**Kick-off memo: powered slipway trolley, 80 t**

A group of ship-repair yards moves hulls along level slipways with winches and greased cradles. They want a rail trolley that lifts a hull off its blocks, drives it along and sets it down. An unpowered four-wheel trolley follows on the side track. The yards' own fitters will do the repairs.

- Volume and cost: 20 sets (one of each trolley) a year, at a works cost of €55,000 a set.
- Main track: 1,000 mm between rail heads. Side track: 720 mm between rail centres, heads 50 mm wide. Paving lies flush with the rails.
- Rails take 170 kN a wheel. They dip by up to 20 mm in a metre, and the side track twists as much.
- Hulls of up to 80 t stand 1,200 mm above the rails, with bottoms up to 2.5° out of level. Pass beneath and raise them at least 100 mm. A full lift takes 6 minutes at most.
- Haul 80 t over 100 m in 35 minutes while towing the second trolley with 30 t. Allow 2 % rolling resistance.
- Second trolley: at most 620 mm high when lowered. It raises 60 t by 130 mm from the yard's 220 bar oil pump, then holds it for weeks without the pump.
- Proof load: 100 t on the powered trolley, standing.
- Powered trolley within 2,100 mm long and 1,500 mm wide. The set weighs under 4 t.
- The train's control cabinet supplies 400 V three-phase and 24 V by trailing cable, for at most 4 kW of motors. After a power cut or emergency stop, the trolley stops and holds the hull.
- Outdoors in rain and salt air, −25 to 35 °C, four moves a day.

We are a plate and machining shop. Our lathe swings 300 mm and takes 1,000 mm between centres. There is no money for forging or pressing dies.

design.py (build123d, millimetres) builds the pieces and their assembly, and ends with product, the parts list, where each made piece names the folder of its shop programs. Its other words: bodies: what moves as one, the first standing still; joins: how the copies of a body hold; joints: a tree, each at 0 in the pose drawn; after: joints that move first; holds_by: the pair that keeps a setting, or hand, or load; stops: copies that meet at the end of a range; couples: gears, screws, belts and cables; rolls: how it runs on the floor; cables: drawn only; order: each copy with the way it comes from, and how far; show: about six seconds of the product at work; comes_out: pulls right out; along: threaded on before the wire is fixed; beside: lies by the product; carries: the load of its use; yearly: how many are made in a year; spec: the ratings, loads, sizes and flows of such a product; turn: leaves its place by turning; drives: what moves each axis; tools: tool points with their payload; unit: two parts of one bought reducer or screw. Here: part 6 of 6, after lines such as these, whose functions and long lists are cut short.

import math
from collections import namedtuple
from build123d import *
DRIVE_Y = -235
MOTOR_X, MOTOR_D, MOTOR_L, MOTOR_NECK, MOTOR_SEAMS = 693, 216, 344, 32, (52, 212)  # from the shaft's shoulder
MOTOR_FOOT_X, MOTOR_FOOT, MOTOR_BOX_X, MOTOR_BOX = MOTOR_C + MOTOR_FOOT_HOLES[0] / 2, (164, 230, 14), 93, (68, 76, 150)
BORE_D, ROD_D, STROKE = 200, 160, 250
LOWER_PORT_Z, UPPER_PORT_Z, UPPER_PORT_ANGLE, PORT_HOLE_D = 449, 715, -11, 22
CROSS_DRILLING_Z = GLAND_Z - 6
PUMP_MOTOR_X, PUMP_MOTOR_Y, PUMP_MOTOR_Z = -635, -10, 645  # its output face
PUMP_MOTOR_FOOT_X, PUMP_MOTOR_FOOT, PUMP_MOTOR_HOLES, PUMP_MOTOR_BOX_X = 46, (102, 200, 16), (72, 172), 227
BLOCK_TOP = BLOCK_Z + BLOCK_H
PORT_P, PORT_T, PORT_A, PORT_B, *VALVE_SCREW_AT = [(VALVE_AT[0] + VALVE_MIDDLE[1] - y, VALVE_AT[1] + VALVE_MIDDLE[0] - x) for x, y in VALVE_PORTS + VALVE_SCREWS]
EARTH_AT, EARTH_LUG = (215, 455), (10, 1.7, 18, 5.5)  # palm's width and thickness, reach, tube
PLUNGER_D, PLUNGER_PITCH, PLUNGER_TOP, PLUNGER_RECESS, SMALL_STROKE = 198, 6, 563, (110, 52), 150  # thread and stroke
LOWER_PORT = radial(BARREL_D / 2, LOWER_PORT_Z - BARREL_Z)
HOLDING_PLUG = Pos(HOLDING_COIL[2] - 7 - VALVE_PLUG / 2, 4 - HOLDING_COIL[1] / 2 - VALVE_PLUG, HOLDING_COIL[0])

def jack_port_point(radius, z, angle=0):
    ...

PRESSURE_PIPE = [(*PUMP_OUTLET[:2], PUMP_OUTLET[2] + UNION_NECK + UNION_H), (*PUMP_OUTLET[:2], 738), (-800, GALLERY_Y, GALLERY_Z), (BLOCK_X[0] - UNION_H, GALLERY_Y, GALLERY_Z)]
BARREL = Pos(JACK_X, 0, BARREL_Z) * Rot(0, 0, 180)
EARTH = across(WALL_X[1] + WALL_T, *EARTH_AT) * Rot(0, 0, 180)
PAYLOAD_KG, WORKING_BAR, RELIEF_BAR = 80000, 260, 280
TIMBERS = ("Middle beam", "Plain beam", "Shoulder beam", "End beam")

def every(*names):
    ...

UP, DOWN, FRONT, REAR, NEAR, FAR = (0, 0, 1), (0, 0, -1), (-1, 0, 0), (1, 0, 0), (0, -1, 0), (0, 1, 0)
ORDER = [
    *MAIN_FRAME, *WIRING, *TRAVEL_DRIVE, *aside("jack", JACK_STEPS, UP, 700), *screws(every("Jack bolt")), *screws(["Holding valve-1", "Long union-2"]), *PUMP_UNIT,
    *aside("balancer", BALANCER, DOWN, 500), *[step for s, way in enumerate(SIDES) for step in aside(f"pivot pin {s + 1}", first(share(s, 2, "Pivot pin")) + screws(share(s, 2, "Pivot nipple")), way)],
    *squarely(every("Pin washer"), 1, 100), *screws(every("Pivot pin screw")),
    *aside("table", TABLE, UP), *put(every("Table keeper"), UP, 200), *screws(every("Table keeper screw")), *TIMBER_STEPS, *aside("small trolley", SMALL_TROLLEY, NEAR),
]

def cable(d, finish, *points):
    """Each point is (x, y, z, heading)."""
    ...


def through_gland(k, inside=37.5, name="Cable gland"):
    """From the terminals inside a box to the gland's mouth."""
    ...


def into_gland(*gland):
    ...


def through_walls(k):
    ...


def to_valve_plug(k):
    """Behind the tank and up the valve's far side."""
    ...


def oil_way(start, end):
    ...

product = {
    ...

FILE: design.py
    # The cabinet that the train shares holds isolator, residual-current breaker, motor breakers, contactors, the fused 24 V supply and the pendant.
    # Its trailing cable hangs by a grip in the cable arm's eye and ends at the supply socket; a 16G1 cable runs on to the terminal box.
    # 400 V 3~, 5.5 A: motor breaker and reversing contactor -> travel motor, 3 cores and earth of the 8G1 cable; 2 cores to its thermal protector.
    # 400 V 3~, 3 A: motor breaker and contactor -> pump motor, 3 cores and earth of the 6G0.75 cable; 2 cores to its thermal protector.
    # 24 V, 4 A: brake relay -> travel brake (1.3 A), 2 cores of the 8G1; lift relay -> lifting solenoid (1.3 A); lower relay -> lowering solenoid (1.3 A) and holding valve (0.8 A); 3G0.75 each.
    # 24 V stop loop: both NC contacts of the emergency stop, 4 x 0.75; it drops contactors and relays, the brake sets, and the holding valve shuts.
    # Both thermal protectors lie in series with the stop loop's first channel, linked on terminals 15 and 16.
    # Pins, cores and terminals: 1 to 3 travel motor, 4 to 6 pump motor, 7 brake, 8 lift, 9 lower and holding valve, 10 common 0 V, 11 to 14 the stop loop's two channels; earth on the housings' own contacts.
    # Earth: 6 mm2 from the terminal box to a bolt of its own, on a bare spot of the rear wall.
    "cables": [
        cable(16, "black rubber", *through_gland(0, 14, "Supply gland"), (256, 210, 725, FAR), (256, 460, 725, FAR), *into_gland(1, 38, "Supply gland")),
        cable(10, "black rubber", *through_gland(4), (275, -5, 600, (0.8, -0.3, 0.6)), (360, -25, 625, REAR), (740, -50, 625, REAR), (830, -100, 700, (0, -0.4, 1)),
              (MOTOR_X + MOTOR_BOX_X + 15, DRIVE_Y + MOTOR_BOX[1] / 2, 748, (-0.4, -1, 0))),
        cable(6, "black rubber", *through_walls(0), (-250, 270, 480, (0, -1, -0.5)), (*(BARREL * LOWER_PORT * HOLDING_PLUG).position, NEAR)),
        cable(8, "black rubber", *through_walls(1), (-385, 220, 580, (-0.3, -1, 0.5)), (PUMP_MOTOR_X + PUMP_MOTOR_BOX_X, PUMP_MOTOR_Y + 28, 722, NEAR)),
        cable(6, "black rubber", *through_walls(3), (-380, 345, 600, FRONT), *to_valve_plug(0)),
        cable(6, "black rubber", *through_walls(2), (-380, 353, 578, FRONT), *to_valve_plug(1)),
        cable(6, "black rubber", *through_gland(6, 10), (290, 270, 678, (1, 1, 0)), *into_gland(7, 19)),
        cable(4, "yellow green plastic", *through_gland(5, 10), *[(*(EARTH * Pos(EARTH_LUG[2] + x, 0, EARTH_LUG[3] / 2)).position, FAR) for x in (16, -4)]),
    ],
    "order": ORDER,
    "beside": ["Small floor-1"],  # the whole small trolley, on its own wheels
    "show": [
        {"move": {"axle 3": 120}, "seconds": 1.5},
        {"move": {"lift": STROKE, "small lift": SMALL_STROKE, "pump drive": 1440}, "seconds": 2},
        {"move": {"table.turn": 20, "table.tilt": 2}, "seconds": 0.8},
        {"move": {"table.turn": 0, "table.tilt": 0, "axle 3": 0}, "seconds": 1.5},
        {"move": {"lift": 0, "small lift": 0, "pump drive": 2880}, "seconds": 1.2},
    ],
    "carries": [{"on": every(*TIMBERS), "newtons": round(9.81 * PAYLOAD_KG)}],
    "spec": {"grams": 3500000, "volts": 400, "watts": 3300, "use": "outdoor", "celsius": [-25, 35],
             "flows": [oil_way(PRESSURE_PIPE[0], (*PORT_P, BLOCK_TOP - 2)), oil_way((*PORT_A, BLOCK_TOP - 2), jack_port_point(BORE_D / 2 + 2, LOWER_PORT_Z)),
                       oil_way((*PORT_B, BLOCK_TOP - 2), jack_port_point(BORE_D / 2 + 2, CROSS_DRILLING_Z, UPPER_PORT_ANGLE))]},
}
